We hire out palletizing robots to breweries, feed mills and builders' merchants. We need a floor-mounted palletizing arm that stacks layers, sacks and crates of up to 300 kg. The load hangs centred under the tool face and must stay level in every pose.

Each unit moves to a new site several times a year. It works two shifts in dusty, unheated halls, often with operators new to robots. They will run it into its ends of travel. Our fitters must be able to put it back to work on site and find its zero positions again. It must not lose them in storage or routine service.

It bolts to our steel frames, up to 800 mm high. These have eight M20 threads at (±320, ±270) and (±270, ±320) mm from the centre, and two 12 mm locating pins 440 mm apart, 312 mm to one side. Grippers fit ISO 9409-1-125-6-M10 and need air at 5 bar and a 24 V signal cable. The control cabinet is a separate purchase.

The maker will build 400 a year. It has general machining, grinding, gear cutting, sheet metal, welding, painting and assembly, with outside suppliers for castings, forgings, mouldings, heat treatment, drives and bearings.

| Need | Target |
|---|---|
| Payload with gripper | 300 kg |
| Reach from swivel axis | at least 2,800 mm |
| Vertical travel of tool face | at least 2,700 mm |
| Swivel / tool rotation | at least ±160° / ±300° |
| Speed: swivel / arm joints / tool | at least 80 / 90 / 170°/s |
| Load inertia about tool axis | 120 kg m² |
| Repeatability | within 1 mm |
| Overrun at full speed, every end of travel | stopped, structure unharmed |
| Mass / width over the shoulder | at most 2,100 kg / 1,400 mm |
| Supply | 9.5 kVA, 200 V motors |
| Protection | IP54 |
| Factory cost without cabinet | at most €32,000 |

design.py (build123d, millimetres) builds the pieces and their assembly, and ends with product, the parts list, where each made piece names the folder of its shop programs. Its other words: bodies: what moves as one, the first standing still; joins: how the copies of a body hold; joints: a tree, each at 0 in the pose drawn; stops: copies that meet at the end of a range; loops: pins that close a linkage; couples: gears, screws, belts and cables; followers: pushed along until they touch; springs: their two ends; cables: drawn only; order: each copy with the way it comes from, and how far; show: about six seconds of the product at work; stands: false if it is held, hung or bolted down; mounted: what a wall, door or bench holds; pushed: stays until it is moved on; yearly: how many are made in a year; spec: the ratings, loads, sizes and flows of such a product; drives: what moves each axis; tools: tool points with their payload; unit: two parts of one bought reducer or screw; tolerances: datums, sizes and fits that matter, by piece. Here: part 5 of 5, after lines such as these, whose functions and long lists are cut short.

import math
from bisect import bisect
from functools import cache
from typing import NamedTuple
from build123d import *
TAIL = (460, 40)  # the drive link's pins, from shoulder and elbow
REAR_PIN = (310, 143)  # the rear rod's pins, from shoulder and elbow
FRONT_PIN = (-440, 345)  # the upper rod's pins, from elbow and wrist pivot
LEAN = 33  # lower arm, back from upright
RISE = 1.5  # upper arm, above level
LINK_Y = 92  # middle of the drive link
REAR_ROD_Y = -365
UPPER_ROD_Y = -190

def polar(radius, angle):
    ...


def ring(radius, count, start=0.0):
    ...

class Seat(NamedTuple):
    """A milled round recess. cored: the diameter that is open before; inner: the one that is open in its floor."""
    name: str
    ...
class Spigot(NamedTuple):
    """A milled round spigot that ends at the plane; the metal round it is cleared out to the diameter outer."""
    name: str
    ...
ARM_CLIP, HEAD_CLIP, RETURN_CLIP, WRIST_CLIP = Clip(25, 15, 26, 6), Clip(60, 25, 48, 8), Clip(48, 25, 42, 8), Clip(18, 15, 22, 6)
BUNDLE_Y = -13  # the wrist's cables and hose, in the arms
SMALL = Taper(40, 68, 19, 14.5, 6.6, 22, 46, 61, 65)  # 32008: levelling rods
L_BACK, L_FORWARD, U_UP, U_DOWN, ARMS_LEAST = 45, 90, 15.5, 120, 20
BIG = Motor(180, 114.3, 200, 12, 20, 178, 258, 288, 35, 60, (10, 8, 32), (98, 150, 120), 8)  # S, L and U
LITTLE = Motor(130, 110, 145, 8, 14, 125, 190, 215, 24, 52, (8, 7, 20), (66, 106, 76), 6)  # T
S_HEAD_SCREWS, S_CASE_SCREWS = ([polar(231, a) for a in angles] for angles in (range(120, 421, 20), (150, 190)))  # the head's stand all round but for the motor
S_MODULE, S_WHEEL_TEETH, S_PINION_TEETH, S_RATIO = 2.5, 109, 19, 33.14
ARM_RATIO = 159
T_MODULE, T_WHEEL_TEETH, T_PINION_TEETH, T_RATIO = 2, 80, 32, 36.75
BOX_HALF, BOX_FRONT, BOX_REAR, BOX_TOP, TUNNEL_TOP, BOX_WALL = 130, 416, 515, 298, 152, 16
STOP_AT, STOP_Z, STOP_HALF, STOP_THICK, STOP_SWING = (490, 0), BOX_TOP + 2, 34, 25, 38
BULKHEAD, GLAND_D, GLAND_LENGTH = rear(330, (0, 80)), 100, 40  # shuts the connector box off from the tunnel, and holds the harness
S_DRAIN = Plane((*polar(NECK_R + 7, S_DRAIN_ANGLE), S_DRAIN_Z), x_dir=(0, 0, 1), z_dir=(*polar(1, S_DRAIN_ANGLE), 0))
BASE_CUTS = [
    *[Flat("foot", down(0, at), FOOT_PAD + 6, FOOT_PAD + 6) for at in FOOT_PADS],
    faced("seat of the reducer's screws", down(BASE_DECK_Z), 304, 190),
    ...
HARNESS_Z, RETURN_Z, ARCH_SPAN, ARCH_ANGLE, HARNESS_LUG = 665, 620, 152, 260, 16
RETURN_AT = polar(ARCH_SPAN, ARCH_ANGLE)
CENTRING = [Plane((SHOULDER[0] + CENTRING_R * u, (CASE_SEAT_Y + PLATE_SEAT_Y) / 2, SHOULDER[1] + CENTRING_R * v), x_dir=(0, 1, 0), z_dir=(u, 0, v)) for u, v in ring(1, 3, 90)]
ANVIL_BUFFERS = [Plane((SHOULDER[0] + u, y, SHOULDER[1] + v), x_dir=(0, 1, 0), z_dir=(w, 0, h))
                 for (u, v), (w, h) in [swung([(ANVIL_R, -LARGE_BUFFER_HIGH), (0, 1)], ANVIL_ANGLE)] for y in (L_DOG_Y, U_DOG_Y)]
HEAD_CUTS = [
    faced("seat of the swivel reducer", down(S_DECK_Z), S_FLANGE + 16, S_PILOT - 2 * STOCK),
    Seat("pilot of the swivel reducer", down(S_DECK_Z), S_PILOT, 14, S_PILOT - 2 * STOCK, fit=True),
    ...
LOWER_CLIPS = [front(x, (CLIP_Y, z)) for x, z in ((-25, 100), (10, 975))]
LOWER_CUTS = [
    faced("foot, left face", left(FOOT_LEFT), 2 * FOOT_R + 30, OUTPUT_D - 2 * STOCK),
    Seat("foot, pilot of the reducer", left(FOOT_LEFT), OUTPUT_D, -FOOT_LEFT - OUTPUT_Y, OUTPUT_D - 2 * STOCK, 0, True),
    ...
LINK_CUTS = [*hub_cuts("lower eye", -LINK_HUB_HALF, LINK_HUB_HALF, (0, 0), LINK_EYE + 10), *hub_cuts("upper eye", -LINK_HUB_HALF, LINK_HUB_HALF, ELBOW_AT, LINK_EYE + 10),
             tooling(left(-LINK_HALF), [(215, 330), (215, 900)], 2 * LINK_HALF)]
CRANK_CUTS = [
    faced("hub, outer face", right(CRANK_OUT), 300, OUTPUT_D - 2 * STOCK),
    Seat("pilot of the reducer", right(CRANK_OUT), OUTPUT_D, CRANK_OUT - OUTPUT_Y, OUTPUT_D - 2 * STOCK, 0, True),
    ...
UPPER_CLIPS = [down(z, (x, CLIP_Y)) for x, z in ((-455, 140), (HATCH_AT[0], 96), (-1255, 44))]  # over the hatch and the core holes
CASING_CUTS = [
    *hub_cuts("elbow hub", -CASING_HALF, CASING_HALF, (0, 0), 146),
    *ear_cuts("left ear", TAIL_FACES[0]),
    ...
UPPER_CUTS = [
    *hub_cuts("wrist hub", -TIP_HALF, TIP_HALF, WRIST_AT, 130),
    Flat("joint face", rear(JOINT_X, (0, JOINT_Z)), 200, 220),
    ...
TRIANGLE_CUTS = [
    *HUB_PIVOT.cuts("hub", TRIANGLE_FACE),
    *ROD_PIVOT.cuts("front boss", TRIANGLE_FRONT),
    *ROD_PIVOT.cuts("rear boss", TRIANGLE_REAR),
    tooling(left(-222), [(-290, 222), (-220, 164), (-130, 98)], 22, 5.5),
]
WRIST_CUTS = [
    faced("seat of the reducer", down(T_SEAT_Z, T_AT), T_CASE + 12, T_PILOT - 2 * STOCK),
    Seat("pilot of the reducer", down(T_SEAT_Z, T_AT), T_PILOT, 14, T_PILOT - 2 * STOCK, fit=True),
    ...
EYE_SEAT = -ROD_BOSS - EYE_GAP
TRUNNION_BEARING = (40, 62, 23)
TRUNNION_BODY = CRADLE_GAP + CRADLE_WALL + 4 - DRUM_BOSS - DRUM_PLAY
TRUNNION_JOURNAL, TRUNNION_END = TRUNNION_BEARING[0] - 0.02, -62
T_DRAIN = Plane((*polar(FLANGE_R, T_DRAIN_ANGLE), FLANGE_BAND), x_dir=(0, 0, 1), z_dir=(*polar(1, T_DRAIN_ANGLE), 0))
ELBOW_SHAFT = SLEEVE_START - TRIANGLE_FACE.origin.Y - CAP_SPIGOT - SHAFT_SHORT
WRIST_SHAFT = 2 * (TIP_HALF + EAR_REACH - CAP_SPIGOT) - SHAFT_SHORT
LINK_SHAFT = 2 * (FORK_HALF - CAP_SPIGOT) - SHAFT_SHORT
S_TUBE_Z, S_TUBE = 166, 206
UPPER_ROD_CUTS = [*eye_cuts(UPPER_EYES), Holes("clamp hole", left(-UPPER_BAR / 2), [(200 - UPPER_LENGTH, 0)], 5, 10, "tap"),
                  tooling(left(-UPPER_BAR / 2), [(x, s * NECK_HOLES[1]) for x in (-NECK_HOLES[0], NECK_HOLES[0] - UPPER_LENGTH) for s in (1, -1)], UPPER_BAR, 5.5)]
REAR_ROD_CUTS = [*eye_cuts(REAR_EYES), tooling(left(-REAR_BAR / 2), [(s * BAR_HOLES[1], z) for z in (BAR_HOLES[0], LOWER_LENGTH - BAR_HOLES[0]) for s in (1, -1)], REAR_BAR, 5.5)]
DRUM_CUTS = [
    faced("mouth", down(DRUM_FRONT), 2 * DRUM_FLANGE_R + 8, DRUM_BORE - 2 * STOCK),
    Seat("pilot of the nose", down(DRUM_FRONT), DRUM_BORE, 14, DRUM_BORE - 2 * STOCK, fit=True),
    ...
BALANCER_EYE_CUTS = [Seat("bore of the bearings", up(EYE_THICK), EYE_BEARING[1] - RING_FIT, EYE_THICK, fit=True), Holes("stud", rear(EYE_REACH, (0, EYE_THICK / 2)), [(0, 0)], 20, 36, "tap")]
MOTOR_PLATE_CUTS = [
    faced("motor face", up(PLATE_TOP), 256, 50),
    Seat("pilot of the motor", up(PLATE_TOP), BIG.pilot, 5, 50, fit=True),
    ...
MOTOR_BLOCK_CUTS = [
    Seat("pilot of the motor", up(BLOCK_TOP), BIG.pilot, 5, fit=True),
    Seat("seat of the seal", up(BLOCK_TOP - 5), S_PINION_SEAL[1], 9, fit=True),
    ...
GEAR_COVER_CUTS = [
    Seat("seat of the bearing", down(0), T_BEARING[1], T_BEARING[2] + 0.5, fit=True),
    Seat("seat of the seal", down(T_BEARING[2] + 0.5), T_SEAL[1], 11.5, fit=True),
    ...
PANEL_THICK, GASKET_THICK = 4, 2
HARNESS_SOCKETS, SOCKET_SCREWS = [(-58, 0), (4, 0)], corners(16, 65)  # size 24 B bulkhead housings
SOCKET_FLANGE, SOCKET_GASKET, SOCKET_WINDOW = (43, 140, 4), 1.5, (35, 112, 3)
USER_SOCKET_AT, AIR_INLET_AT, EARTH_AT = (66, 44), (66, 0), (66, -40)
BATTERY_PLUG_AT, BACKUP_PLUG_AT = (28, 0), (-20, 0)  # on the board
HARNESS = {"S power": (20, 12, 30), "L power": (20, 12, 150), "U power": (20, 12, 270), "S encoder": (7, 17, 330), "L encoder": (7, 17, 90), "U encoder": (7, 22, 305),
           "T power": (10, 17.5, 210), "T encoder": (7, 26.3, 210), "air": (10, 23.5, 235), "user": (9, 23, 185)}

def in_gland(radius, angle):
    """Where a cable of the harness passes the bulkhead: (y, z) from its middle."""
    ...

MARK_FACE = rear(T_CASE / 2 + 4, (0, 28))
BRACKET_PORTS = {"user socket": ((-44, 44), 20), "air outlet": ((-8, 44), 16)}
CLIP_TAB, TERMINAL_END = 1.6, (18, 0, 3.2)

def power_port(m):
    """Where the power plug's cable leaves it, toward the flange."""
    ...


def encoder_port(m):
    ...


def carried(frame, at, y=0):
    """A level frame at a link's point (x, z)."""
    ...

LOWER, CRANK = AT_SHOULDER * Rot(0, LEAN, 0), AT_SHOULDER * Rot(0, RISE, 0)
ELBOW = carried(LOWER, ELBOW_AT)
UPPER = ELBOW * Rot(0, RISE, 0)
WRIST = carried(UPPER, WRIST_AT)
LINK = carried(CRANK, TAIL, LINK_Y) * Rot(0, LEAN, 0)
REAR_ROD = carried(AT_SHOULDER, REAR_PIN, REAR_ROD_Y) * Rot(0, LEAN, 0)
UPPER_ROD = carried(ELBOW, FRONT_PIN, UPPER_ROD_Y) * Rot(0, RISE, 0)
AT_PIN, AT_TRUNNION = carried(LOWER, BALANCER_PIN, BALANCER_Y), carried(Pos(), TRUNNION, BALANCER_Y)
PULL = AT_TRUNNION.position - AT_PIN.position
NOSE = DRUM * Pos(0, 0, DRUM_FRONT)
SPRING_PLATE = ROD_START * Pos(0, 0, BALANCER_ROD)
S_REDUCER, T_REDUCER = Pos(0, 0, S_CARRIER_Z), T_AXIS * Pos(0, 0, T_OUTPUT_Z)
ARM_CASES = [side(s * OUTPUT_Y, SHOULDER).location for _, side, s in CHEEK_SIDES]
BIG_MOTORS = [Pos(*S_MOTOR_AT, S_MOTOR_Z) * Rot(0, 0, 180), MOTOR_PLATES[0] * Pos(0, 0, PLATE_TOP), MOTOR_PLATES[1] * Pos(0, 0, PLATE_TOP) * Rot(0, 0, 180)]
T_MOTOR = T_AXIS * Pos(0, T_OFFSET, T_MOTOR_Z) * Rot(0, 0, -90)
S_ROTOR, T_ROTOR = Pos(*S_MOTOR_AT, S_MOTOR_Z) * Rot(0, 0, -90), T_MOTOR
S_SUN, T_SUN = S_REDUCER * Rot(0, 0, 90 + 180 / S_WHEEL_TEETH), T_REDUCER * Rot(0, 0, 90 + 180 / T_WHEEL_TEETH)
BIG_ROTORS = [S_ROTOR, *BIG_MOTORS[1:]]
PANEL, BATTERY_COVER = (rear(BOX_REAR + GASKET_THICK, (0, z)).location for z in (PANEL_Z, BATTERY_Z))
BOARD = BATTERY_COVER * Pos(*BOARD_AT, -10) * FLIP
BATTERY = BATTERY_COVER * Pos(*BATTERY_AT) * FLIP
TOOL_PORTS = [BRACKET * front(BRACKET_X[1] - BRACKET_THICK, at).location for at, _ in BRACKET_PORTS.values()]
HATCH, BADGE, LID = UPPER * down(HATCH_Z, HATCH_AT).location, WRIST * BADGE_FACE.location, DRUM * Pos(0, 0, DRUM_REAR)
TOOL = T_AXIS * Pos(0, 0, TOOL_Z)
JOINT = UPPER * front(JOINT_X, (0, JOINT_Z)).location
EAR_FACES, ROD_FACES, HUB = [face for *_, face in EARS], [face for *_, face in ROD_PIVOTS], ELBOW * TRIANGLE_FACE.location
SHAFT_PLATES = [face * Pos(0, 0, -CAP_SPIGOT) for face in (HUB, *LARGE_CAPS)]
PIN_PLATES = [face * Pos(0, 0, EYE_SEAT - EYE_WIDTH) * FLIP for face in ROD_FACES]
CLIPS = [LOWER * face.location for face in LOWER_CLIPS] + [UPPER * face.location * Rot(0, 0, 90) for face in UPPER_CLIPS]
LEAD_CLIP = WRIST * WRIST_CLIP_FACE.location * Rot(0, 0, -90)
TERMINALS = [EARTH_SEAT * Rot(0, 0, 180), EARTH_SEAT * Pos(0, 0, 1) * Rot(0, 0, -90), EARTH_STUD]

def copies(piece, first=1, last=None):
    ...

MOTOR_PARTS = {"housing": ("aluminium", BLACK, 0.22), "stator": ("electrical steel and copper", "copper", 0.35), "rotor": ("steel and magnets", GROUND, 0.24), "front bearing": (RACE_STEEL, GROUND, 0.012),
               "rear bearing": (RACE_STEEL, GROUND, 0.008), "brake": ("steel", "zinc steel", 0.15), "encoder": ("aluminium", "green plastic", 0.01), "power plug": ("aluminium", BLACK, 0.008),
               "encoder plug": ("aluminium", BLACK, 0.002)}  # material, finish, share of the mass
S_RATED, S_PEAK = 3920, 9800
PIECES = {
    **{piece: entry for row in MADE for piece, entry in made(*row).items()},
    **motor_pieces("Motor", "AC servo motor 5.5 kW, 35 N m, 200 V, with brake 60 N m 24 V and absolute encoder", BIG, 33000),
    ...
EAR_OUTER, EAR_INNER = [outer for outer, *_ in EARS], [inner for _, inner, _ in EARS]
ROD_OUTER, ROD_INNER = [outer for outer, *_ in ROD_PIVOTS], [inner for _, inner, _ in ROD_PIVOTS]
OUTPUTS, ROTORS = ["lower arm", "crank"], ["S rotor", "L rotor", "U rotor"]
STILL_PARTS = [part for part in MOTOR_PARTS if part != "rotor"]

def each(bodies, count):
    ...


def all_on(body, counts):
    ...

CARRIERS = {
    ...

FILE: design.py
    "Motor rotor": ROTORS, "Motor key": ROTORS, "Input gear": ROTORS[1:], "Input gear screw, thread lock": ROTORS[1:],
    "Arm reducer carrier": OUTPUTS, "Output O-ring": OUTPUTS, "Arm cycloid disc": each(OUTPUTS, 2), "Arm crankshaft": each(OUTPUTS, 3), "Output screw": each(OUTPUTS, 12),
    **all_on("lower arm", {"Lower arm": 1, "Support bearing outer ring": 1, "Balancer pin": 1, "Grease nipple": 1, "Pin set screw, thread lock": 2, "Elbow ring": 1}),
    **all_on("crank", {"Crank": 1, "Support bearing inner ring": 1, "Counterweight": 1, "Counterweight screw": 4, "Counterweight dowel": 2}),
    **all_on("link", {"Drive link": 1, "Link shaft": 2}),
    **all_on("drum", {"Balancer drum": 1, "Balancer nose": 1, "Nose screw": 12, "Rod bush": 2, "Trunnion bearing outer ring": 2, "Drum lid": 1, "Outer spring": 1, "Inner spring": 1}),
    **all_on("pull rod", {"Balancer rod": 1, "Spring plate": 1, "Spring plate screw, thread lock": 1, "Balancer eye": 1, "Eye bearing": 2, "Eye stud, thread lock": 1}),
    **all_on("upper arm", {"Arm casing": 1, "Upper arm": 1, "Joint screw": 10, "Joint dowel": 2, "Hatch": 1, "Elbow shaft": 1, "Wrist shaft": 1, "Elbow sleeve": 1, "Large cone ring": 1}),
    **all_on("triangle", {"Triangle": 1, "Large cup ring": 1, "Hub cap": 1}),
    "Fork bearing outer ring": EAR_OUTER, "Fork bearing inner ring": EAR_INNER, "Large bearing outer ring": ["triangle"] * 2, "Large bearing inner ring": ["upper arm"] * 2,
    "Spacer": EAR_INNER, "Shaft plate": EAR_INNER, "Shaft screw, thread lock": EAR_INNER,
    "Large seal": EAR_OUTER + ["triangle", "lower arm", "wrist"], "Large cap": EAR_OUTER[1:],
    "Cap screw, thread lock": each(EAR_OUTER + ["triangle"] + ROD_OUTER, 3), "Cap plug, thread lock": EAR_OUTER[1:] + ["triangle"] + ROD_OUTER + ["lower arm", "flange"],
    "Rear rod": ["rear rod"], "Upper rod": ["upper rod"],
    **dict.fromkeys(("Rod pin", "Rod sleeve", "Small cone ring", "Pin plate", "Pin screw, thread lock"), ROD_INNER), "Small bearing inner ring": each(ROD_INNER, 2),
    **dict.fromkeys(("Small cup ring", "Small seal", "Small cap"), ROD_OUTER), "Small bearing outer ring": each(ROD_OUTER, 2),
    **all_on("wrist", {"Wrist housing": 1, "Wrist plate": 1, "Lead clip": 1, "Wrist reducer case": 1, "Wrist main bearing": 2, "Wrist output seal": 1, "Wrist O-ring": 1, "Wrist case screw": 24, "Home finger": 1, "Finger screw": 2,
                       "Gear cover": 1, "Cover dowel": 2, "Cover screw": 8, "Wrist tube seal": 1, **{f"Wrist motor {part}": 1 for part in STILL_PARTS}, "Wrist motor screw, thread lock": 4, "Tool bracket": 1}),
    "User socket": ["base", "wrist"], "Air fitting": ["base", "wrist"], "Sheet screw, thread lock": ["wrist"] * 6 + ["upper arm"] * 4 + ["drum"] * 3 + ["head"], "Wrist sun bearing outer ring": ["wrist"],
    **all_on("T sun", {"Wrist sun": 1, "Wrist sun bearing inner ring": 1, "Wrist wheel": 1, "Wrist wheel screw, thread lock": 6}),
    **all_on("T rotor", {"Wrist motor rotor": 1, "Wrist motor key": 1, "Wrist pinion": 1, "Pinion washer": 1, "Wrist pinion screw, thread lock": 1}),
    **all_on("flange", {"Tool flange": 1, "Wrist tube": 1, "Flange screw": 6, "Flange dowel": 1, "Wrist reducer carrier": 1, "Wrist foot bearing": 1, "Wrist cycloid disc": 2, "Wrist crankshaft": 3}),
}
BODIES = {"base": ["Base-1"]}
for piece_name, carriers in CARRIERS.items():
    for number, carrier_name in enumerate(carriers, 1):
        BODIES.setdefault(carrier_name, []).append(f"{piece_name}-{number}")

EAR_PIECES = each(["Lower arm-1", "Wrist housing-1", "Arm casing-1", "Crank-1"], 2)
BOSS_PIECES = ["Head-1", "Triangle-1", "Triangle-1", "Wrist housing-1"]
# Outer rings whose load stands still slide into H7 seats; the pivots' inner rings slide onto their h6 shafts, and are clamped.
PRESSED = [
    ("Harness gland-1", "Base-1"), ("Swivel tube-1", "Base-1"), ("Tube liner-1", "Swivel tube-1"), ("Swivel tube seal-1", "Head-1"), ("Swivel pinion seal-1", "Motor block-1"),
    ("Swivel sun bearing inner ring-1", "Swivel sun-1"), ("Wrist sun bearing inner ring-1", "Wrist sun-1"), ("Wrist tube seal-1", "Gear cover-1"), ("Wrist tube-1", "Tool flange-1"),
    *zip(copies("Input seal", 1, 2), copies("Motor plate", 1, 2)), ("Support bearing inner ring-1", "Crank-1"),
    *[(name, seat) for piece, seat in (("Rod bush", "Balancer nose-1"), ("Eye bearing", "Balancer eye-1"), ("Trunnion bearing outer ring", "Balancer drum-1"), ("Joint dowel", "Arm casing-1"),
                                       ("Cover dowel", "Wrist housing-1"), ("Counterweight dowel", "Counterweight-1")) for name in copies(piece, 1, 2)],
    ("Flange dowel-1", "Tool flange-1"), *zip(copies("Large seal", 1, 11), EAR_PIECES + ["Triangle-1", "Elbow ring-1", "Gear cover-1"]), *zip(copies("Small seal", 1, 4), BOSS_PIECES),
]
# Caps, covers and motor flanges that have no O-ring are bedded in liquid gasket, which is no join

X, Y, Z = Vector(1, 0, 0), Vector(0, 1, 0), Vector(0, 0, 1)


def way(frame, direction=Z):
    return (frame * Pos(direction)).position - frame.position


def hinge(name, on, moves, frame, axis, **more):
    return {"name": name, "type": "hinge", "on": on, "moves": moves, "at": frame.position, "axis": axis, **more}


def pinned(a, b, frame):
    return {"between": [a, b], "at": frame.position, "axis": Y}


def put(names, direction=None, travel=0):
    names = [names] if isinstance(names, str) else names
    return {"put": names, "from": direction, "travel": travel} if travel else {"put": names}


def led(names, *moves):
    return {**put(names), "path": list(moves)}


def group(name, *steps):
    return {"group": name, "steps": list(steps)}


def rings(prefix, k):
    return [f"{prefix} outer ring-{k}", f"{prefix} inner ring-{k}"]

def reducer_unit(prefix, k=1):
    return [f"{prefix} reducer case-{k}", f"{prefix} reducer carrier-{k}", f"{prefix} output seal-{k}", *copies(f"{prefix} cycloid disc", 2 * k - 1, 2 * k),
            *copies(f"{prefix} crankshaft", 3 * k - 2, 3 * k), *copies(f"{prefix} main bearing", 2 * k - 1, 2 * k)]


def motor_steps(prefix, k, rotor):
    return [put([f"{prefix} {part}-{k}" for part in MOTOR_PARTS]), put(f"{prefix} key-{k}", way(rotor, X), 20)]


def stretched(name):
    return {"put": [name], "in_place": "opened"}


def ear_steps(k):
    """Seal, spacer, bearing and shim of the k-th ear."""
    out = way(EAR_FACES[k - 1])
    return [put(f"Large seal-{k}", out, 50), put(f"Spacer-{k}", out, 60), put(rings("Fork bearing", k), out, 40), put(f"Large shim-{k}", out, 12)]


def plate_steps(k):
    out = way(SHAFT_PLATES[k - 1])
    return [put(f"Shaft plate-{k}", out, 12), put(f"Shaft screw, thread lock-{k}", out, 35)]


def shaft_steps(shaft, k, length):
    """Both bearings of a fork whose right ear is the k-th; the shaft, with its right plate as a head, slides through them and the hub."""
    return [*ear_steps(k - 1), *ear_steps(k), group(f"shaft {k}", put(shaft), *plate_steps(k)), put(f"@shaft {k}", Y, length + 12), *cap_steps(k)]


def cap_steps(k):
    out = way(EAR_FACES[k - 1])
    return [put(f"Large cap-{k - 1}", out, 20), put([*copies("Cap screw, thread lock", 3 * k - 2, 3 * k), f"Cap plug, thread lock-{k - 1}"], out, 24)]


def boss_steps(k):
    """The k-th rod pin with its bearings, from the cap's side."""
    out = way(ROD_FACES[k - 1])
    return [put(f"Small seal-{k}", out, 80), put(f"Rod sleeve-{k}", out, 90), put(rings("Small bearing", 2 * k - 1), out, 70), put([f"Small cup ring-{k}", f"Small cone ring-{k}"], out, 50),
            put(rings("Small bearing", 2 * k), out, 30), put(f"Rod pin-{k}", out, 125)]


def eye_steps(k):
    out, cap = way(PIN_PLATES[k - 1]), way(ROD_FACES[k - 1])
    return [put(f"Pin plate-{k}", out, 10), put(f"Pin screw, thread lock-{k}", out, 35),
            put(f"Small cap-{k}", cap, 20), put([*copies("Cap screw, thread lock", 25 + 3 * k, 27 + 3 * k), f"Cap plug, thread lock-{8 + k}"], cap, 24)]


def clip_steps(k):
    out = way(CLIPS[k - 1])
    return [put(f"Cable clip-{k}", out, 5), put(f"Clip screw, thread lock-{k}", out, 15)]


def shoulder_steps(k):
    out, motor = way(ARM_CASES[k - 1]), k + 1
    return [group(f"reducer {k}", put(reducer_unit("Arm", k)), *map(stretched, [*copies("Case O-ring", 2 * k - 1, 2 * k), f"Output O-ring-{k}"])), put(f"@reducer {k}", out, 140),
            put(copies("Output screw", 12 * k - 11, 12 * k), out, 140), *[put(f"Centring screw, thread lock-{n}", face.z_dir, 60) for n, face in enumerate(CENTRING, 1) if out.Y > 0],
            put(f"Motor plate-{k}", out, 40), put(copies("Plate screw", 16 * k - 15, 16 * k), out, 75),
            put([f"Input seal-{k}", *copies("Grease plug", 2 * k - 1, 2 * k)], out, 25),
            group(f"motor {motor}", *motor_steps("Motor", motor, BIG_ROTORS[k]), put(f"Input gear-{k}", -out, 70), put(f"Input gear screw, thread lock-{k}", -out, 105)),
            put(f"@motor {motor}", out, 150), put(copies("Motor screw", 4 * motor - 3, 4 * motor), out, 40)]


AFT = PULL.normalized()
HEAD_SHAFTS = (-60, -70), (40, 200)  # where a hand comes down into the head
ORDER = [
    group("swivel reducer", put([*reducer_unit("Swivel"), "Swivel sun-1", "Swivel foot bearing-1"]), stretched("Swivel O-ring-1"), put("Swivel face O-ring-1", -Z, 10), put("Swivel wheel-1", Z, 50),
          put(copies("Swivel wheel screw, thread lock", 1, 8), Z, 25), put(rings("Swivel sun bearing", 1), Z, 20)),
    group("foot", put("Base-1"), put("Swivel tube-1", Z, 40), put("Tube liner-1", Z, 220), put("Base plug-1", S_DRAIN.z_dir, 16),
          *[led(name, 45 * Z, 75 * X) for name in (*copies("Earth terminal", 1, 2), "Earth screw-2")], put("@swivel reducer", Z, 200), put(copies("Base screw", 1, 9), -Z, 240)),
    put("@foot"),
    group("head", put("Head-1"), put("Swivel tube seal-1", -Z, 100), put("Grease plug-5", Z, 20), put("Buffer-3", Z, 22), put(copies("Large buffer", 1, 2), ANVIL_BUFFERS[0].z_dir, 22),
          put("Sheet screw, thread lock-14", -Y, 15)),
    put("@head", Z, 130), *[led(f"Head screw-{k}", 145 * Z, Vector(*HEAD_SHAFTS[at[1] > 50]) - Vector(*at), 800 * Z) for k, at in enumerate(S_HEAD_SCREWS, 1)],
    put("Return clip-1", Y, 5), put("Harness clip screw, thread lock-2", Y, 540), put("Harness clip-1", Y, 5), put("Harness clip screw, thread lock-1", Y, 400),
    put("Swinging stop-1", Z, 40), put("Stop pin-1", Z, 65), put("Pin set screw, thread lock-3", X, 22),
    put("Motor block-1", Z, 30), put([*copies("Block screw", 1, 4), "Swivel pinion seal-1"], Z, 70),
    group("motor 1", *motor_steps("Motor", 1, S_ROTOR), put("Swivel pinion-1", -Z, 70), put("Swivel pinion screw, thread lock-1", -Z, 75)),
    put("@motor 1", Z, 130), led(copies("Motor screw", 3, 4), 40 * Z, 300 * Y), put(copies("Motor screw", 1, 2), Z, 760),
    group("pull rod", put("Balancer rod-1"), put("Spring plate-1", AFT, 20), put("Spring plate screw, thread lock-1", AFT, 60)),
    group("balancer", put("Balancer nose-1"), put("Rod bush-1", -AFT, 50), put("Rod bush-2", AFT, 50), put(["Outer spring-1", "Inner spring-1"], AFT, 50), put("@pull rod", AFT, 560),
          put("Balancer drum-1", AFT, 490), put(copies("Nose screw", 1, 12), -AFT, 35), put("Eye stud, thread lock-1", -AFT, 35), put("Balancer eye-1", -AFT, 35), put("Eye bearing-1", Y, 25), put("Eye bearing-2", -Y, 25),
          put(rings("Trunnion bearing", 1), -Y, 28), put(rings("Trunnion bearing", 2), Y, 28), put("Drum lid-1", AFT, 10), put(copies("Sheet screw, thread lock", 11, 13), AFT, 15)),
    group("counterweight", put("Counterweight-1"), put(copies("Counterweight dowel", 1, 2), -Y, 25)),
    group("crank", put("Crank-1"), put(rings("Support bearing", 1), -Y, 50), put("@counterweight", Y, 40), put(copies("Counterweight screw", 1, 4), -Y, 62),
          put("Drive link-1", way(LINK), 160), *shaft_steps("Link shaft-2", 8, LINK_SHAFT), *plate_steps(7), *cap_steps(7)),
    group("shoulder", put("Lower arm-1"), put(copies("Buffer", 1, 2), way(LOWER, X), 30), put("Cap plug, thread lock-13", way(LOWER), 10), *clip_steps(1), *clip_steps(2),
          put("@balancer", AFT, 90), put("Balancer pin-1", Y, 104), put(copies("Pin set screw, thread lock", 1, 2), way(LOWER, X), 22), put("Grease nipple-1", Y, 10), put("@crank", Y, 200)),
    put("@shoulder", Z, 520),
    put("Trunnion-1", -Y, 66), put(copies("Trunnion screw", 1, 4), -Y, 28), led("Trunnion-2", 65 * Y, 400 * X), led(copies("Trunnion screw", 5, 8), 40 * Y, 400 * X),
    *shoulder_steps(1), *shoulder_steps(2),
    group("arm", put("Arm casing-1"), put(copies("Joint dowel", 1, 2), way(JOINT), 20), put("Upper arm-1", way(JOINT), 30),
          *[led(copies("Joint screw", k, k + 4), 42 * way(JOINT), s * 90 * way(JOINT, Y)) for k, s in ((1, -1), (6, 1))],
          *clip_steps(3), *clip_steps(4), *clip_steps(5), put("Hatch-1", way(HATCH), 10), put(copies("Sheet screw, thread lock", 7, 10), way(HATCH), 15)),
    put("@arm", Z, 160), *shaft_steps("Elbow shaft-1", 2, ELBOW_SHAFT), *shaft_steps("Link shaft-1", 6, LINK_SHAFT), *plate_steps(5), *cap_steps(5),
    put("Elbow sleeve-1", -Y, 150), put("Elbow ring-1", -Y, 145), put([*copies("Cap screw, thread lock", 1, 3), "Large seal-10"], -Y, 135),
    group("triangle", put("Triangle-1"), put("Large seal-9", -Y, 110), *boss_steps(2)),
    put("@triangle", -Y, 110), put(rings("Large bearing", 1), -Y, 100), put(["Large cup ring-1", "Large cone ring-1"], -Y, 75), put(rings("Large bearing", 2), -Y, 35), *plate_steps(1),
    put("Hub cap-1", -Y, 20), put([*copies("Cap screw, thread lock", 25, 27), "Cap plug, thread lock-8"], -Y, 24),
    group("wrist reducer", put([*reducer_unit("Wrist"), "Wrist sun-1", "Wrist foot bearing-1"]), stretched("Wrist O-ring-1"), put("Wrist face O-ring-1", -Z, 10), put("Wrist wheel-1", Z, 45), put(copies("Wrist wheel screw, thread lock", 1, 6), Z, 30),
          put(rings("Wrist sun bearing", 1), Z, 20)),
    group("gear cover", put("Gear cover-1"), put("Wrist tube seal-1", -Z, 30), put(["Large seal-11", "Grease plug-6"], Z, 16)),
    group("wrist motor", *motor_steps("Wrist motor", 1, T_ROTOR), put("Wrist pinion-1", -Z, 60), put("Pinion washer-1", -Z, 10), put("Wrist pinion screw, thread lock-1", -Z, 25)),
    group("tool flange", put("Tool flange-1"), put(["Wrist tube-1", "Flange dowel-1"], Z, 30), put("Cap plug, thread lock-14", T_DRAIN.z_dir, 10)),
    group("wrist", put("Wrist housing-1"), put("Lead clip-1", Y, 5), put("Clip screw, thread lock-6", Y, 15), put("@wrist reducer", -Z, 130), put(copies("Wrist case screw", 1, 24), -Z, 95),
          put("Home finger-1", way(MARK_FACE.location), 10), put(copies("Finger screw", 1, 2), way(MARK_FACE.location), 20), put(copies("Cover dowel", 1, 2), Z, 15), put("@gear cover", Z, 25),
          put(copies("Cover screw", 1, 8), Z, 40), put("@tool flange", -Z, 250), put(copies("Flange screw", 1, 6), -Z, 45), put("@wrist motor", Z, 60), put(copies("Wrist motor screw, thread lock", 1, 4), Z, 35),
          put("Tool bracket-1", Z, 20), put(copies("Sheet screw, thread lock", 5, 6), Z, 15), put(["User socket-2", "Air fitting-2"], -X, 15), put(["Socket nut-2", "Fitting nut-2"], X, 12),
          put("Wrist plate-1", -Y, 10), put(copies("Sheet screw, thread lock", 1, 4), -Y, 15), *boss_steps(4)),
    put("@wrist", -X, 160), *shaft_steps("Wrist shaft-1", 4, WRIST_SHAFT), *plate_steps(3), *cap_steps(3),
    # each rod is hung on one pin and swung to the other boss, whose pin then goes through its eye
    {**put("Rear rod-1", -Y, 60), "turn": {"at": ROD_FACES[1].position, "axis": Y, "angle": 12}}, *eye_steps(2), *boss_steps(1), *eye_steps(1),
    {**put("Upper rod-1", -Y, 60), "turn": {"at": ROD_FACES[3].position, "axis": Y, "angle": -10}}, *eye_steps(4), *boss_steps(3), *eye_steps(3),
    group("panel", put("Connector panel-1"), put(copies("Socket gasket", 1, 2), X, 10), put([*copies("Harness socket", 1, 2), "User socket-1", "Air fitting-1", "Earth screw-1"], X, 25), put(copies("Socket screw, thread lock", 1, 8), X, 15),
          put(["Socket nut-1", "Fitting nut-1", "Earth terminal-3"], -X, 12), put("Earth nut-1", -X, 12)),
    group("battery", put("Battery cover-1"), put([*copies("Standoff, thread lock", 1, 4), "Battery pack-1"], -X, 10), put("Battery board-1", -X, 10), put(copies("Board screw, nylon patch", 1, 6), -X, 10)),
    put("Harness gland-1", X, 200), put("Panel gasket-1", X, 10), put("@panel", X, 40), put(copies("Panel screw", 1, 6), X, 20), put("@battery", X, 40), put(copies("Panel screw", 7, 10), X, 20),
]


def station(body, frame, at, heading):
    return [body, (frame * Pos(*at)).position, way(frame, Vector(*heading).normalized())]


def lead(d, finish, *stretches):
    return {"d": d, "finish": finish, "through": [point for stretch in stretches for point in stretch]}


def harness(name, finish, start, *stretches):
    """From the panel through the gland, along the base's tunnel and up the swivel's axis to the head's clip; it twists in that straight rise, untied.

    Its bow in the tunnel feeds the outer cables as they wind up, and gives the panel 40 of travel while the gland, whose screws are reached through the battery's opening, is slack."""
    d, *place = HARNESS[name]
    (x, y), (across, lift) = polar(*place), in_gland(*place)
    z = BULKHEAD.origin.Z + lift
    tunnel = on("base", FLOOR, *(((BULKHEAD.origin.X + dx, across, z), AHEAD) for dx in (GLAND_LENGTH + 2, -2)),
                ((HARNESS_BOW[0] + x / 2, HARNESS_BOW[1] + across, z - HARNESS_SAG / 2), AHEAD), ((x + S_TUBE_Z - z, y, z - HARNESS_SAG), AHEAD), ((x, y, S_TUBE_Z - HARNESS_SAG), UP))
    clip = on("head", FLOOR, *(((x, y, HARNESS_Z + s * HEAD_CLIP.band / 2), UP) for s in (-1, 1)))
    kind = "polyurethane hose" if name == "air" else "robot cable with PUR jacket"
    return {"name": f"{name}, {kind}, rated for torsion of +-{TORSION_RATING} deg/m", **lead(d, finish, start, tunnel, clip, *stretches)}


def arch(name):
    """A half circle from the head's clip, and down through the return clip, which closes round the six motor cables."""
    place, middle = (Vector(polar(*at)) for at in (HARNESS[name][1:], MOTOR_BUNDLE))
    across = Vector(polar(1, ARCH_ANGLE))
    end = Vector(RETURN_AT) + (place - middle) - 2 * (place - middle).dot(across) * across
    half, top = (end - place) / 2, HARNESS_Z + HEAD_CLIP.band / 2
    return on("head", FLOOR, *[(place + half * (1 - c) + Z * (top + half.length * s), half.normalized() * s + Z * c) for c, s in ring(1, 8)[1:5]],
              *[(end + Z * (RETURN_Z + s * RETURN_CLIP.band / 2), -Z) for s in (1, -1)])


def bend_ahead(name):
    """A quarter circle from the head's clip toward the lower arm's foot, away from its dog."""
    place, ahead = Vector(polar(*HARNESS[name][1:])), Vector(polar(1, ARM_BEND[1]))
    radius = ARM_BEND[0] - place.dot(ahead)
    return on("head", FLOOR, (place + ahead * radius + Z * (HARNESS_Z + HEAD_CLIP.band / 2 + radius), ahead))


def on(body, frame, *points):
    return [station(body, frame, at, heading) for at, heading in points]


UP, AHEAD, FLOOR = (0, 0, 1), (-1, 0, 0), Pos()
BUNDLE_HALF, HARNESS_BOW, HARNESS_SAG, PAST_ANVIL_Y = 5.1, (207, 64), 16, -34
TORSION_RATING = 360  # degrees a metre, each way
MOTOR_BUNDLE = (2, 305)  # the middle of the six motor cables in the harness: radius and angle
ARM_BEND = (64, 225)  # the centre of the bend that the wrist's four make above the head's clip, likewise
POWER_SOCKET, SIGNAL_SOCKET, SOCKET_BACK = *HARNESS_SOCKETS[::-1], PANEL_THICK + SOCKET_GASKET - 16


def from_panel(socket, pin, depth=SOCKET_BACK):
    return on("base", PANEL, ((socket[0] + pin[0], socket[1] + pin[1], depth), (0, 0, -1)))


def to_panel(at, depth):
    return on("base", PANEL, ((*at, depth), UP))


def to_wrist(across, aside):
    """One of the bundle's four: past the shoulder's axis, up the lower arm, in a loop that feeds the elbow, along the upper arm and over the wrist's hub."""
    def run(body, frame, *points, y=BUNDLE_Y):
        return on(body, frame, *[((x + dx, y + BUNDLE_HALF * across, z + dz), (u, 0, v)) for x, z, angle in points for u, v in [polar(1, angle)] for dx, dz in [polar(BUNDLE_HALF * aside, angle + 90)]])

    loop = ARM_CLIP.loop
    return [*run("head", FLOOR, (-205, 745, 145), y=PAST_ANVIL_Y),
            *run("lower arm", LOWER, *[(face.origin.X - loop, face.origin.Z, 90) for face in LOWER_CLIPS], (-17, 1040, 110)),
            *run("upper arm", UPPER, (-150, 15, 84), (-40, 112, 90), (-92, 162, 180), (-290, 122, 180), *[(face.origin.X, face.origin.Z - loop, 180) for face in UPPER_CLIPS], (-1338, 54, 140)),
            *run("wrist", WRIST, (-20, 86, 180))]


def to_power(body, frame, motor):
    return on(body, frame, (tuple(power_port(motor)), UP))


def to_encoder(body, frame, motor):
    return on(body, frame, (tuple(encoder_port(motor)), (0, 1, 0)))


def power_outward(s, window):
    """From a window in the head's flank to a shoulder motor; s: -1 on the left."""
    return on("head", FLOOR, (window, (-0.35, s, 0.45)), ((-240, s * 390, 660), (-0.35, s, 0.75)))


def encoder_outward(s, window):
    return on("head", FLOOR, (window, (-0.45, s, 0.6)), ((-226, s * 385, 715), (-0.15, s, 1)), ((-232, s * 460, 756), (0, s, -0.1)), ((-256, s * 565, 726), (-0.3, s, 0)))


def in_lead_clip(aside):
    return on("wrist", LEAD_CLIP, ((WRIST_CLIP.reach + aside, 0, WRIST_CLIP.loop), (0, -1, 0)))


def to_tool(k):
    return on("wrist", WRIST, ((-85, BRACKET_AT[k][0], 50), (-0.5, 0, -1))) + on("wrist", TOOL_PORTS[k], ((0, 0, -12), UP))


BRACKET_AT = [at for at, _ in BRACKET_PORTS.values()]
GREY, SOFT_BLACK, AIR_BLUE, EARTH_GREEN = "#8a8d92 plastic", "black rubber", "#2a4fb0 plastic", "#6aa832 plastic"

# The cabinet, which is left out, feeds the base's two harness sockets; its stop buttons cut the amplifiers and drop the brakes.
#   200 V, 3 phases, from the S, L and U amplifiers, 42 A rated and 110 A for 3 s: 4 x 10 mm2 for 90 C, good for 52 A in the bundle, in each 20 mm power cable;
#   the socket's contacts bear 70 A for ever, and the peak for its 3 s
#   200 V, 3 phases, from the T amplifier, 11 A rated and 28 A for 3 s: 4 x 1.5 mm2 in the 10 mm power cable
#   24 V from the cabinet's brake outputs, 1.1 A for each large brake and 0.5 A for the wrist's: a pair in each power cable
#   5 V, 0.15 A and a serial pair from each amplifier's encoder input: the four 7 mm encoder cables
#   3.6 V from the battery pack, 0.1 mA in all: through the battery board's fuse, diode and resistor to the signal socket, and on as a pair in each encoder cable
#   24 V, 2 A for the gripper's valves and sensors: the 9 mm user cable; air at 5 bar: the 10 mm hose
#   protective earth, 10 mm2: from the power socket to the base's earth screw and on to the panel's, both on bare metal; and a core in each power cable
CABLES = [
    harness("S power", SOFT_BLACK, from_panel(POWER_SOCKET, (5, 22)), arch("S power"),
            on("head", FLOOR, ((50, -145, 470), (1, 0.35, -0.55)), ((140, 30, 420), (0, 1, -0.1)), ((115, 255, 425), (-0.6, 1, 0.2))), to_power("head", BIG_MOTORS[0], BIG)),
    harness("S encoder", SOFT_BLACK, from_panel(SIGNAL_SOCKET, (8, 14)), arch("S encoder"),
            on("head", FLOOR, ((55, -135, 482), (1, 0.35, -0.55)), ((136, 30, 435), (0, 1, -0.1)), ((113, 250, 440), (-0.6, 1, 0.2)), ((36, 320, 620), UP)), to_encoder("head", BIG_MOTORS[0], BIG)),
    harness("L power", GREY, from_panel(POWER_SOCKET, (5, -22)), arch("L power"), on("head", FLOOR, ((-84, -184, 538), (-1, -0.75, -0.35))), power_outward(-1, (-160, -272, 580)), to_power("head", BIG_MOTORS[1], BIG)),
    harness("L encoder", GREY, from_panel(SIGNAL_SOCKET, (8, -24)), arch("L encoder"), on("head", FLOOR, ((-76, -205, 560), (-1, -0.85, 0))), encoder_outward(-1, (-150, -280, 616)), to_encoder("head", BIG_MOTORS[1], BIG)),
    harness("U power", GREY, from_panel(POWER_SOCKET, (-5, 0)), arch("U power"), on("head", FLOOR, ((-70, -68, 520), (-0.6, 1, 0))), power_outward(1, (-185, 262, 566)), to_power("head", BIG_MOTORS[2], BIG)),
    harness("U encoder", GREY, from_panel(SIGNAL_SOCKET, (-8, -2)), arch("U encoder"), on("head", FLOOR, ((-45, -82, 545), (-0.7, 1, 0)), ((-125, 90, 556), (-0.3, 1, 0.2))),
            encoder_outward(1, (-170, 262, 600)), to_encoder("head", BIG_MOTORS[2], BIG)),
    harness("T power", SOFT_BLACK, from_panel(POWER_SOCKET, (-8, -38)), bend_ahead("T power"), to_wrist(1, 1), in_lead_clip(-3.6),
         on("wrist", WRIST, ((-332, -20, 40), (-0.4, 0.8, -0.8)), ((-368, 84, -40), (-0.45, 1, 0)), ((-384, 124, 0), (0, 0, 1))), to_power("wrist", T_MOTOR, LITTLE)),
    harness("T encoder", SOFT_BLACK, from_panel(SIGNAL_SOCKET, (-8, -42)), bend_ahead("T encoder"), to_wrist(1, -1), in_lead_clip(5.1),
         on("wrist", WRIST, ((-360, 10, 148), (-0.6, 1, 0.1)), ((-378, 88, 154), (0.3, 1, 0))), to_encoder("wrist", T_MOTOR, LITTLE)),
    harness("air", AIR_BLUE, from_panel(AIR_INLET_AT, (0, 0), PANEL_THICK - 12), bend_ahead("air"), to_wrist(-1, -1), to_tool(1)),
    harness("user", GREY, from_panel(USER_SOCKET_AT, (0, 0), PANEL_THICK - 12), bend_ahead("user"), to_wrist(-1, 1), to_tool(0)),
    lead(6, EARTH_GREEN, from_panel(POWER_SOCKET, (8, -48)), on("base", FLOOR, ((420, 44, 36), (-0.2, 1, -0.4))), on("base", TERMINALS[0], (TERMINAL_END, AHEAD))),
    lead(6, EARTH_GREEN, on("base", TERMINALS[1], (TERMINAL_END, (1, 0, 0))), on("base", FLOOR, ((484, 22, 42), (1, 0, 1))), on("base", TERMINALS[2], (TERMINAL_END, AHEAD))),
    *[lead(1.5, colour, on("base", BATTERY, ((-8, y, 19), UP)), on("base", BOARD, ((BATTERY_PLUG_AT[0] + pin, BATTERY_PLUG_AT[1], 9), (0, 0, -1))))
      for colour, y, pin in (("red plastic", 16, 0), (SOFT_BLACK, -16, 2.5))],
    lead(4, SOFT_BLACK, on("base", BOARD, ((*BACKUP_PLUG_AT, 9), UP)), on("base", FLOOR, ((440, -85, 170), (0, 0, -1)), ((456, -100, 70), (1, 0, 0)), ((476, -80, 112), UP)),
         to_panel((SIGNAL_SOCKET[0], SIGNAL_SOCKET[1] + 44), SOCKET_BACK)),  # its loop lets the battery cover come 200 away
]

# The controller also keeps the angle between the arms from 20 to 170 degrees. Buffers stand just past both ends of that and of L, and past U's upper end;
# they hold the loaded arm, and are renewed after a crash. The two large ones take a braked overrun at full speed; the three small ones stand at ends
# that the controller nears at half speed. The ring of tapped holes takes the user's blocks for a shorter range.
L_RANGE, U_RANGE = [LEAN - L_BACK, LEAN + L_FORWARD], [-U_DOWN - RISE, U_UP - RISE]
S_TOTAL, T_TOTAL = S_RATIO * S_WHEEL_TEETH / S_PINION_TEETH, T_RATIO * T_WHEEL_TEETH / T_PINION_TEETH
EFFICIENCY = 0.85


def drive(joint, by, ratio, rated, peak, speed):
    return {"joint": joint, "by": by, "rated": round(rated * ratio * EFFICIENCY, -1), "peak": round(peak * ratio * EFFICIENCY, -1), "speed": speed, "brake": True}


def bores(features, gantry=False, zones=None, places=None, datum=None):
    """The gantry table has no boring head, and holds its small seats to H8. By words in their names, zones gives the position of seats that share an axis
    or whose distance counts, places the band of milled faces, and datum the pilot that both are measured from, with the face at its mouth."""
    def listed(table, f, key):
        return {key: value for word, value in (table or {}).items() if word in f.name}

    def point(f, radius, depth):
        return (f.plane.location * Pos(radius, 0, -depth)).position

    def band(f):
        if isinstance(f, Spigot):
            return {"at": point(f, f.d / 2, f.depth / 2), "size": "h7", **listed(zones, f, "position")}
        return {"at": point(f, 0, min(f.depth / 2, 12)), "d": f.d, "size": "H8" if gantry and f.d < 150 else "H7", **listed(zones, f, "position")}

    seats = [f for f in features if isinstance(f, Spigot) or isinstance(f, Seat) and f.fit]
    faces = [{"at": point(f, (f.d + f.cored) / 4, f.depth), **place} for f in features if isinstance(f, Seat) and not f.fit and (place := listed(places, f, "place"))]
    datums = [at for f in seats if f.name == datum for at in (point(f, f.d / 2 + 4, 0), point(f, f.d / 2, f.depth / 2))]
    return {"general": "ISO 2768-mK", **({"datums": datums} if datums else {}), "features": [*map(band, seats), *faces]}


def rounds(*sizes, faces=()):
    """(diameter, height, band) of turned rounds, and of flat faces."""
    return {"general": "ISO 2768-mK", "features": [{"at": (d / 2, 0, z), key: band} for key, rows in (("size", sizes), ("place", faces)) for d, z, band in rows]}


# With the play of their pilots, the gears' centres stay within 0.2 on the swivel and 0.1 on the wrist, which leaves 0.05 and 0.12 of a pair's 0.2 of backlash.
# The support bearing's seat and journal run out by 0.06 together at most, which is within its play.
# A fork's stack stays within 1.2 of the 2 that its shims take up, and the balancer's drum keeps 0.4 of its end play.
GEAR_ZONE, HEAD_ZONE, SEAT_ZONE, JOURNAL_ZONE, FACE_BAND = 0.06, 0.13, 0.05, 0.07, 0.1
FORK_FACES = {"ear, cap face": FACE_BAND, "hub, left face": FACE_BAND, "hub, right face": FACE_BAND, "eye, left face": FACE_BAND, "eye, right face": FACE_BAND}
TOLERANCES = {
    "Base": bores(BASE_CUTS, True),
    "Head": bores(HEAD_CUTS, True, {"pilot": HEAD_ZONE}, {"trunnion": FACE_BAND}, "seat of the centre bearing"),
    "Motor block": bores(MOTOR_BLOCK_CUTS, False, {"spigot": GEAR_ZONE, "seal": GEAR_ZONE}, datum="pilot of the motor"),
    "Gear cover": bores(GEAR_COVER_CUTS, False, {"pilot of the motor": GEAR_ZONE, "seal": GEAR_ZONE}, datum="seat of the bearing"),
    "Lower arm": bores(LOWER_CUTS, True, {"support": SEAT_ZONE, "bearing seat": 0.2}, FORK_FACES, "foot, pilot of the reducer"),
    "Crank": bores(CRANK_CUTS, False, {"journal": JOURNAL_ZONE, "bearing seat": 0.1}, FORK_FACES, "pilot of the reducer"),
    "Drive link": bores(LINK_CUTS, True, {"bore": 0.2}, FORK_FACES), "Upper rod": bores(UPPER_ROD_CUTS, True, {"bore": 0.2}), "Rear rod": bores(REAR_ROD_CUTS, True, {"bore": 0.2}),
    "Arm casing": bores(CASING_CUTS, False, {"land": 0.1, "bearing seat": 0.1}, FORK_FACES), "Upper arm": bores(UPPER_CUTS, False, {"land": 0.1}, FORK_FACES),
    "Triangle": bores(TRIANGLE_CUTS, False, {"bearing seat": 0.1}), "Wrist housing": bores(WRIST_CUTS, False, {"bearing seat": 0.1}, FORK_FACES, "pilot of the reducer"),
    "Motor plate": bores(MOTOR_PLATE_CUTS, False, {"pilot of the motor": GEAR_ZONE}, datum="pilot of the reducer"),
    "Balancer drum": bores(DRUM_CUTS, places={"boss": FACE_BAND}), "Balancer eye": bores(BALANCER_EYE_CUTS),
    "Tool flange": rounds((80, 4, "H7"), (160, 4, "h8")), "Rod pin": rounds((SMALL.bore, EYE_SEAT, "h6")),
    "Trunnion": rounds((TRUNNION_JOURNAL, TRUNNION_END + 12, "h7"), faces=[(TRUNNION_BEARING[1], -TRUNNION_BODY, FACE_BAND)]),
    "together": [["Wrist housing", "Gear cover"], ["Arm casing", "Upper arm"], ["Crank", "Counterweight"]],
}

product = {
    "name": "Four-axis palletizing robot arm, 300 kg",
    "yearly": 400,
    "pieces": PIECES,
    "bodies": BODIES,
    "joins": [[a, b, "press"] for a, b in PRESSED],
    "joints": [
        hinge("S", "base", "head", S_REDUCER, Z, range=[-180, 180]),
        hinge("L", "head", "lower arm", ARM_CASES[0], -Y, range=L_RANGE, after={"U": -15 - RISE}),
        hinge("U", "head", "crank", ARM_CASES[1], Y, range=U_RANGE, after={"L": LEAN + 60}),
        hinge("elbow", "lower arm", "upper arm", ELBOW, Y),
        hinge("link pin", "crank", "link", LINK, Y),
        hinge("triangle", "upper arm", "triangle", HUB, Y),
        hinge("rear rod pin", "head", "rear rod", REAR_ROD, Y),
        hinge("upper rod pin", "triangle", "upper rod", UPPER_ROD, Y),
        hinge("wrist pivot", "upper arm", "wrist", WRIST, Y),
        hinge("T", "wrist", "flange", T_REDUCER, Z, range=[-360, 360]),
        hinge("trunnions", "head", "drum", AT_TRUNNION, Y),
        {"name": "balancer stroke", "type": "slide", "on": "drum", "moves": "pull rod", "at": NOSE.position, "axis": -AFT, "range": [-34, 156]},
        hinge("swinging stop", "base", "stop", Pos(*STOP_AT, BOX_TOP), Z, range=[-STOP_SWING, STOP_SWING], holds_by="load"),  # the head's dog swings it to a horn, at 181 degrees; between, it lies where it was left
        hinge("S sun", "head", "S sun", S_SUN, Z), hinge("S rotor", "head", "S rotor", S_ROTOR, Z),
        hinge("L rotor", "head", "L rotor", BIG_ROTORS[1], -Y), hinge("U rotor", "head", "U rotor", BIG_ROTORS[2], Y),
        hinge("T sun", "wrist", "T sun", T_SUN, Z), hinge("T rotor", "wrist", "T rotor", T_ROTOR, Z),
    ],
    "loops": [pinned("link", "upper arm", carried(UPPER, TAIL, LINK_Y)), pinned("rear rod", "triangle", carried(ELBOW, REAR_PIN, REAR_ROD_Y)),
              pinned("upper rod", "wrist", carried(WRIST, FRONT_PIN, UPPER_ROD_Y)), pinned("pull rod", "lower arm", AT_PIN)],
    "couples": [
        {"follows": "S sun", "drive": "S", "ratio": -S_RATIO, "between": ["Swivel sun-1", "Swivel crankshaft-1"], "unit": True},
        {"follows": "S rotor", "drive": "S sun", "ratio": -S_WHEEL_TEETH / S_PINION_TEETH, "between": ["Swivel pinion-1", "Swivel wheel-1"]},
        {"follows": "L rotor", "drive": "L", "ratio": ARM_RATIO, "between": ["Input gear-1", "Arm crankshaft-1"], "unit": True},
        {"follows": "U rotor", "drive": "U", "ratio": ARM_RATIO, "between": ["Input gear-2", "Arm crankshaft-4"], "unit": True},
        {"follows": "T sun", "drive": "T", "ratio": T_RATIO, "between": ["Wrist sun-1", "Wrist crankshaft-1"], "unit": True},
        {"follows": "T rotor", "drive": "T sun", "ratio": -T_WHEEL_TEETH / T_PINION_TEETH, "between": ["Wrist pinion-1", "Wrist wheel-1"]},
    ],
    "stops": [{"joint": "swinging stop", "at": at, "between": ["Swinging stop-1", "Base-1"]} for at in (-STOP_SWING, STOP_SWING)],
    "followers": [{"joint": "swinging stop", "between": ["Swinging stop-1", "Head-1"], "pushed": True}],

    "springs": [{"copy": spring, "from": ["drum", NOSE.position], "to": ["pull rod", SPRING_PLATE.position]} for spring in ("Inner spring-1", "Outer spring-1")],
    # Motor torques, rated and peak. The controller holds the swivel motor to what its reducer bears. It works the tilting moment on the swivel out for all axes together,
    # and eases them to hold it within the main bearings' 24,500 N m; no larger reducer fits the waist. With 300 kg, L and U have 4.5 rad/s2 to a reach of 1.8 m.
    # At full reach, with 16,200 N m at rest, both at once have 2 rad/s2 (5 m/s2 at the tool, 24,100 N m), or 1 while the swivel runs at full speed (24,400 N m).
    "drives": [drive("S", ["Motor stator-1", "Motor rotor-1"], S_TOTAL, *(torque / S_TOTAL / EFFICIENCY for torque in (S_RATED, S_PEAK)), 90),
               drive("L", ["Motor stator-2", "Motor rotor-2"], ARM_RATIO, 35, 88, 100), drive("U", ["Motor stator-3", "Motor rotor-3"], ARM_RATIO, 35, 88, 110),
               drive("T", ["Wrist motor stator-1", "Wrist motor rotor-1"], T_TOTAL, 8.3, 23, 195)],
    "tools": [{"on": "Tool flange-1", "at": TOOL.position, "payload_kg": 300}],
    "cables": CABLES,
    "order": ORDER,
    "show": [{"move": {"L": 68, "U": -52}, "seconds": 1.4}, {"move": {"L": 30, "U": -8}, "seconds": 1}, {"move": {"S": 90, "T": -180}, "seconds": 1.6},
             {"move": {"L": 88, "U": -72}, "seconds": 1.3}, {"move": {"L": 0, "U": 0, "S": 0, "T": 0}, "seconds": 1.7}],
    "stands": False,
    "mounted": ["Base-1"],
    "tolerances": TOLERANCES,
    "spec": {"grams": 1820000, "volts": 200, "watts": 9500, "ip": 54},
}
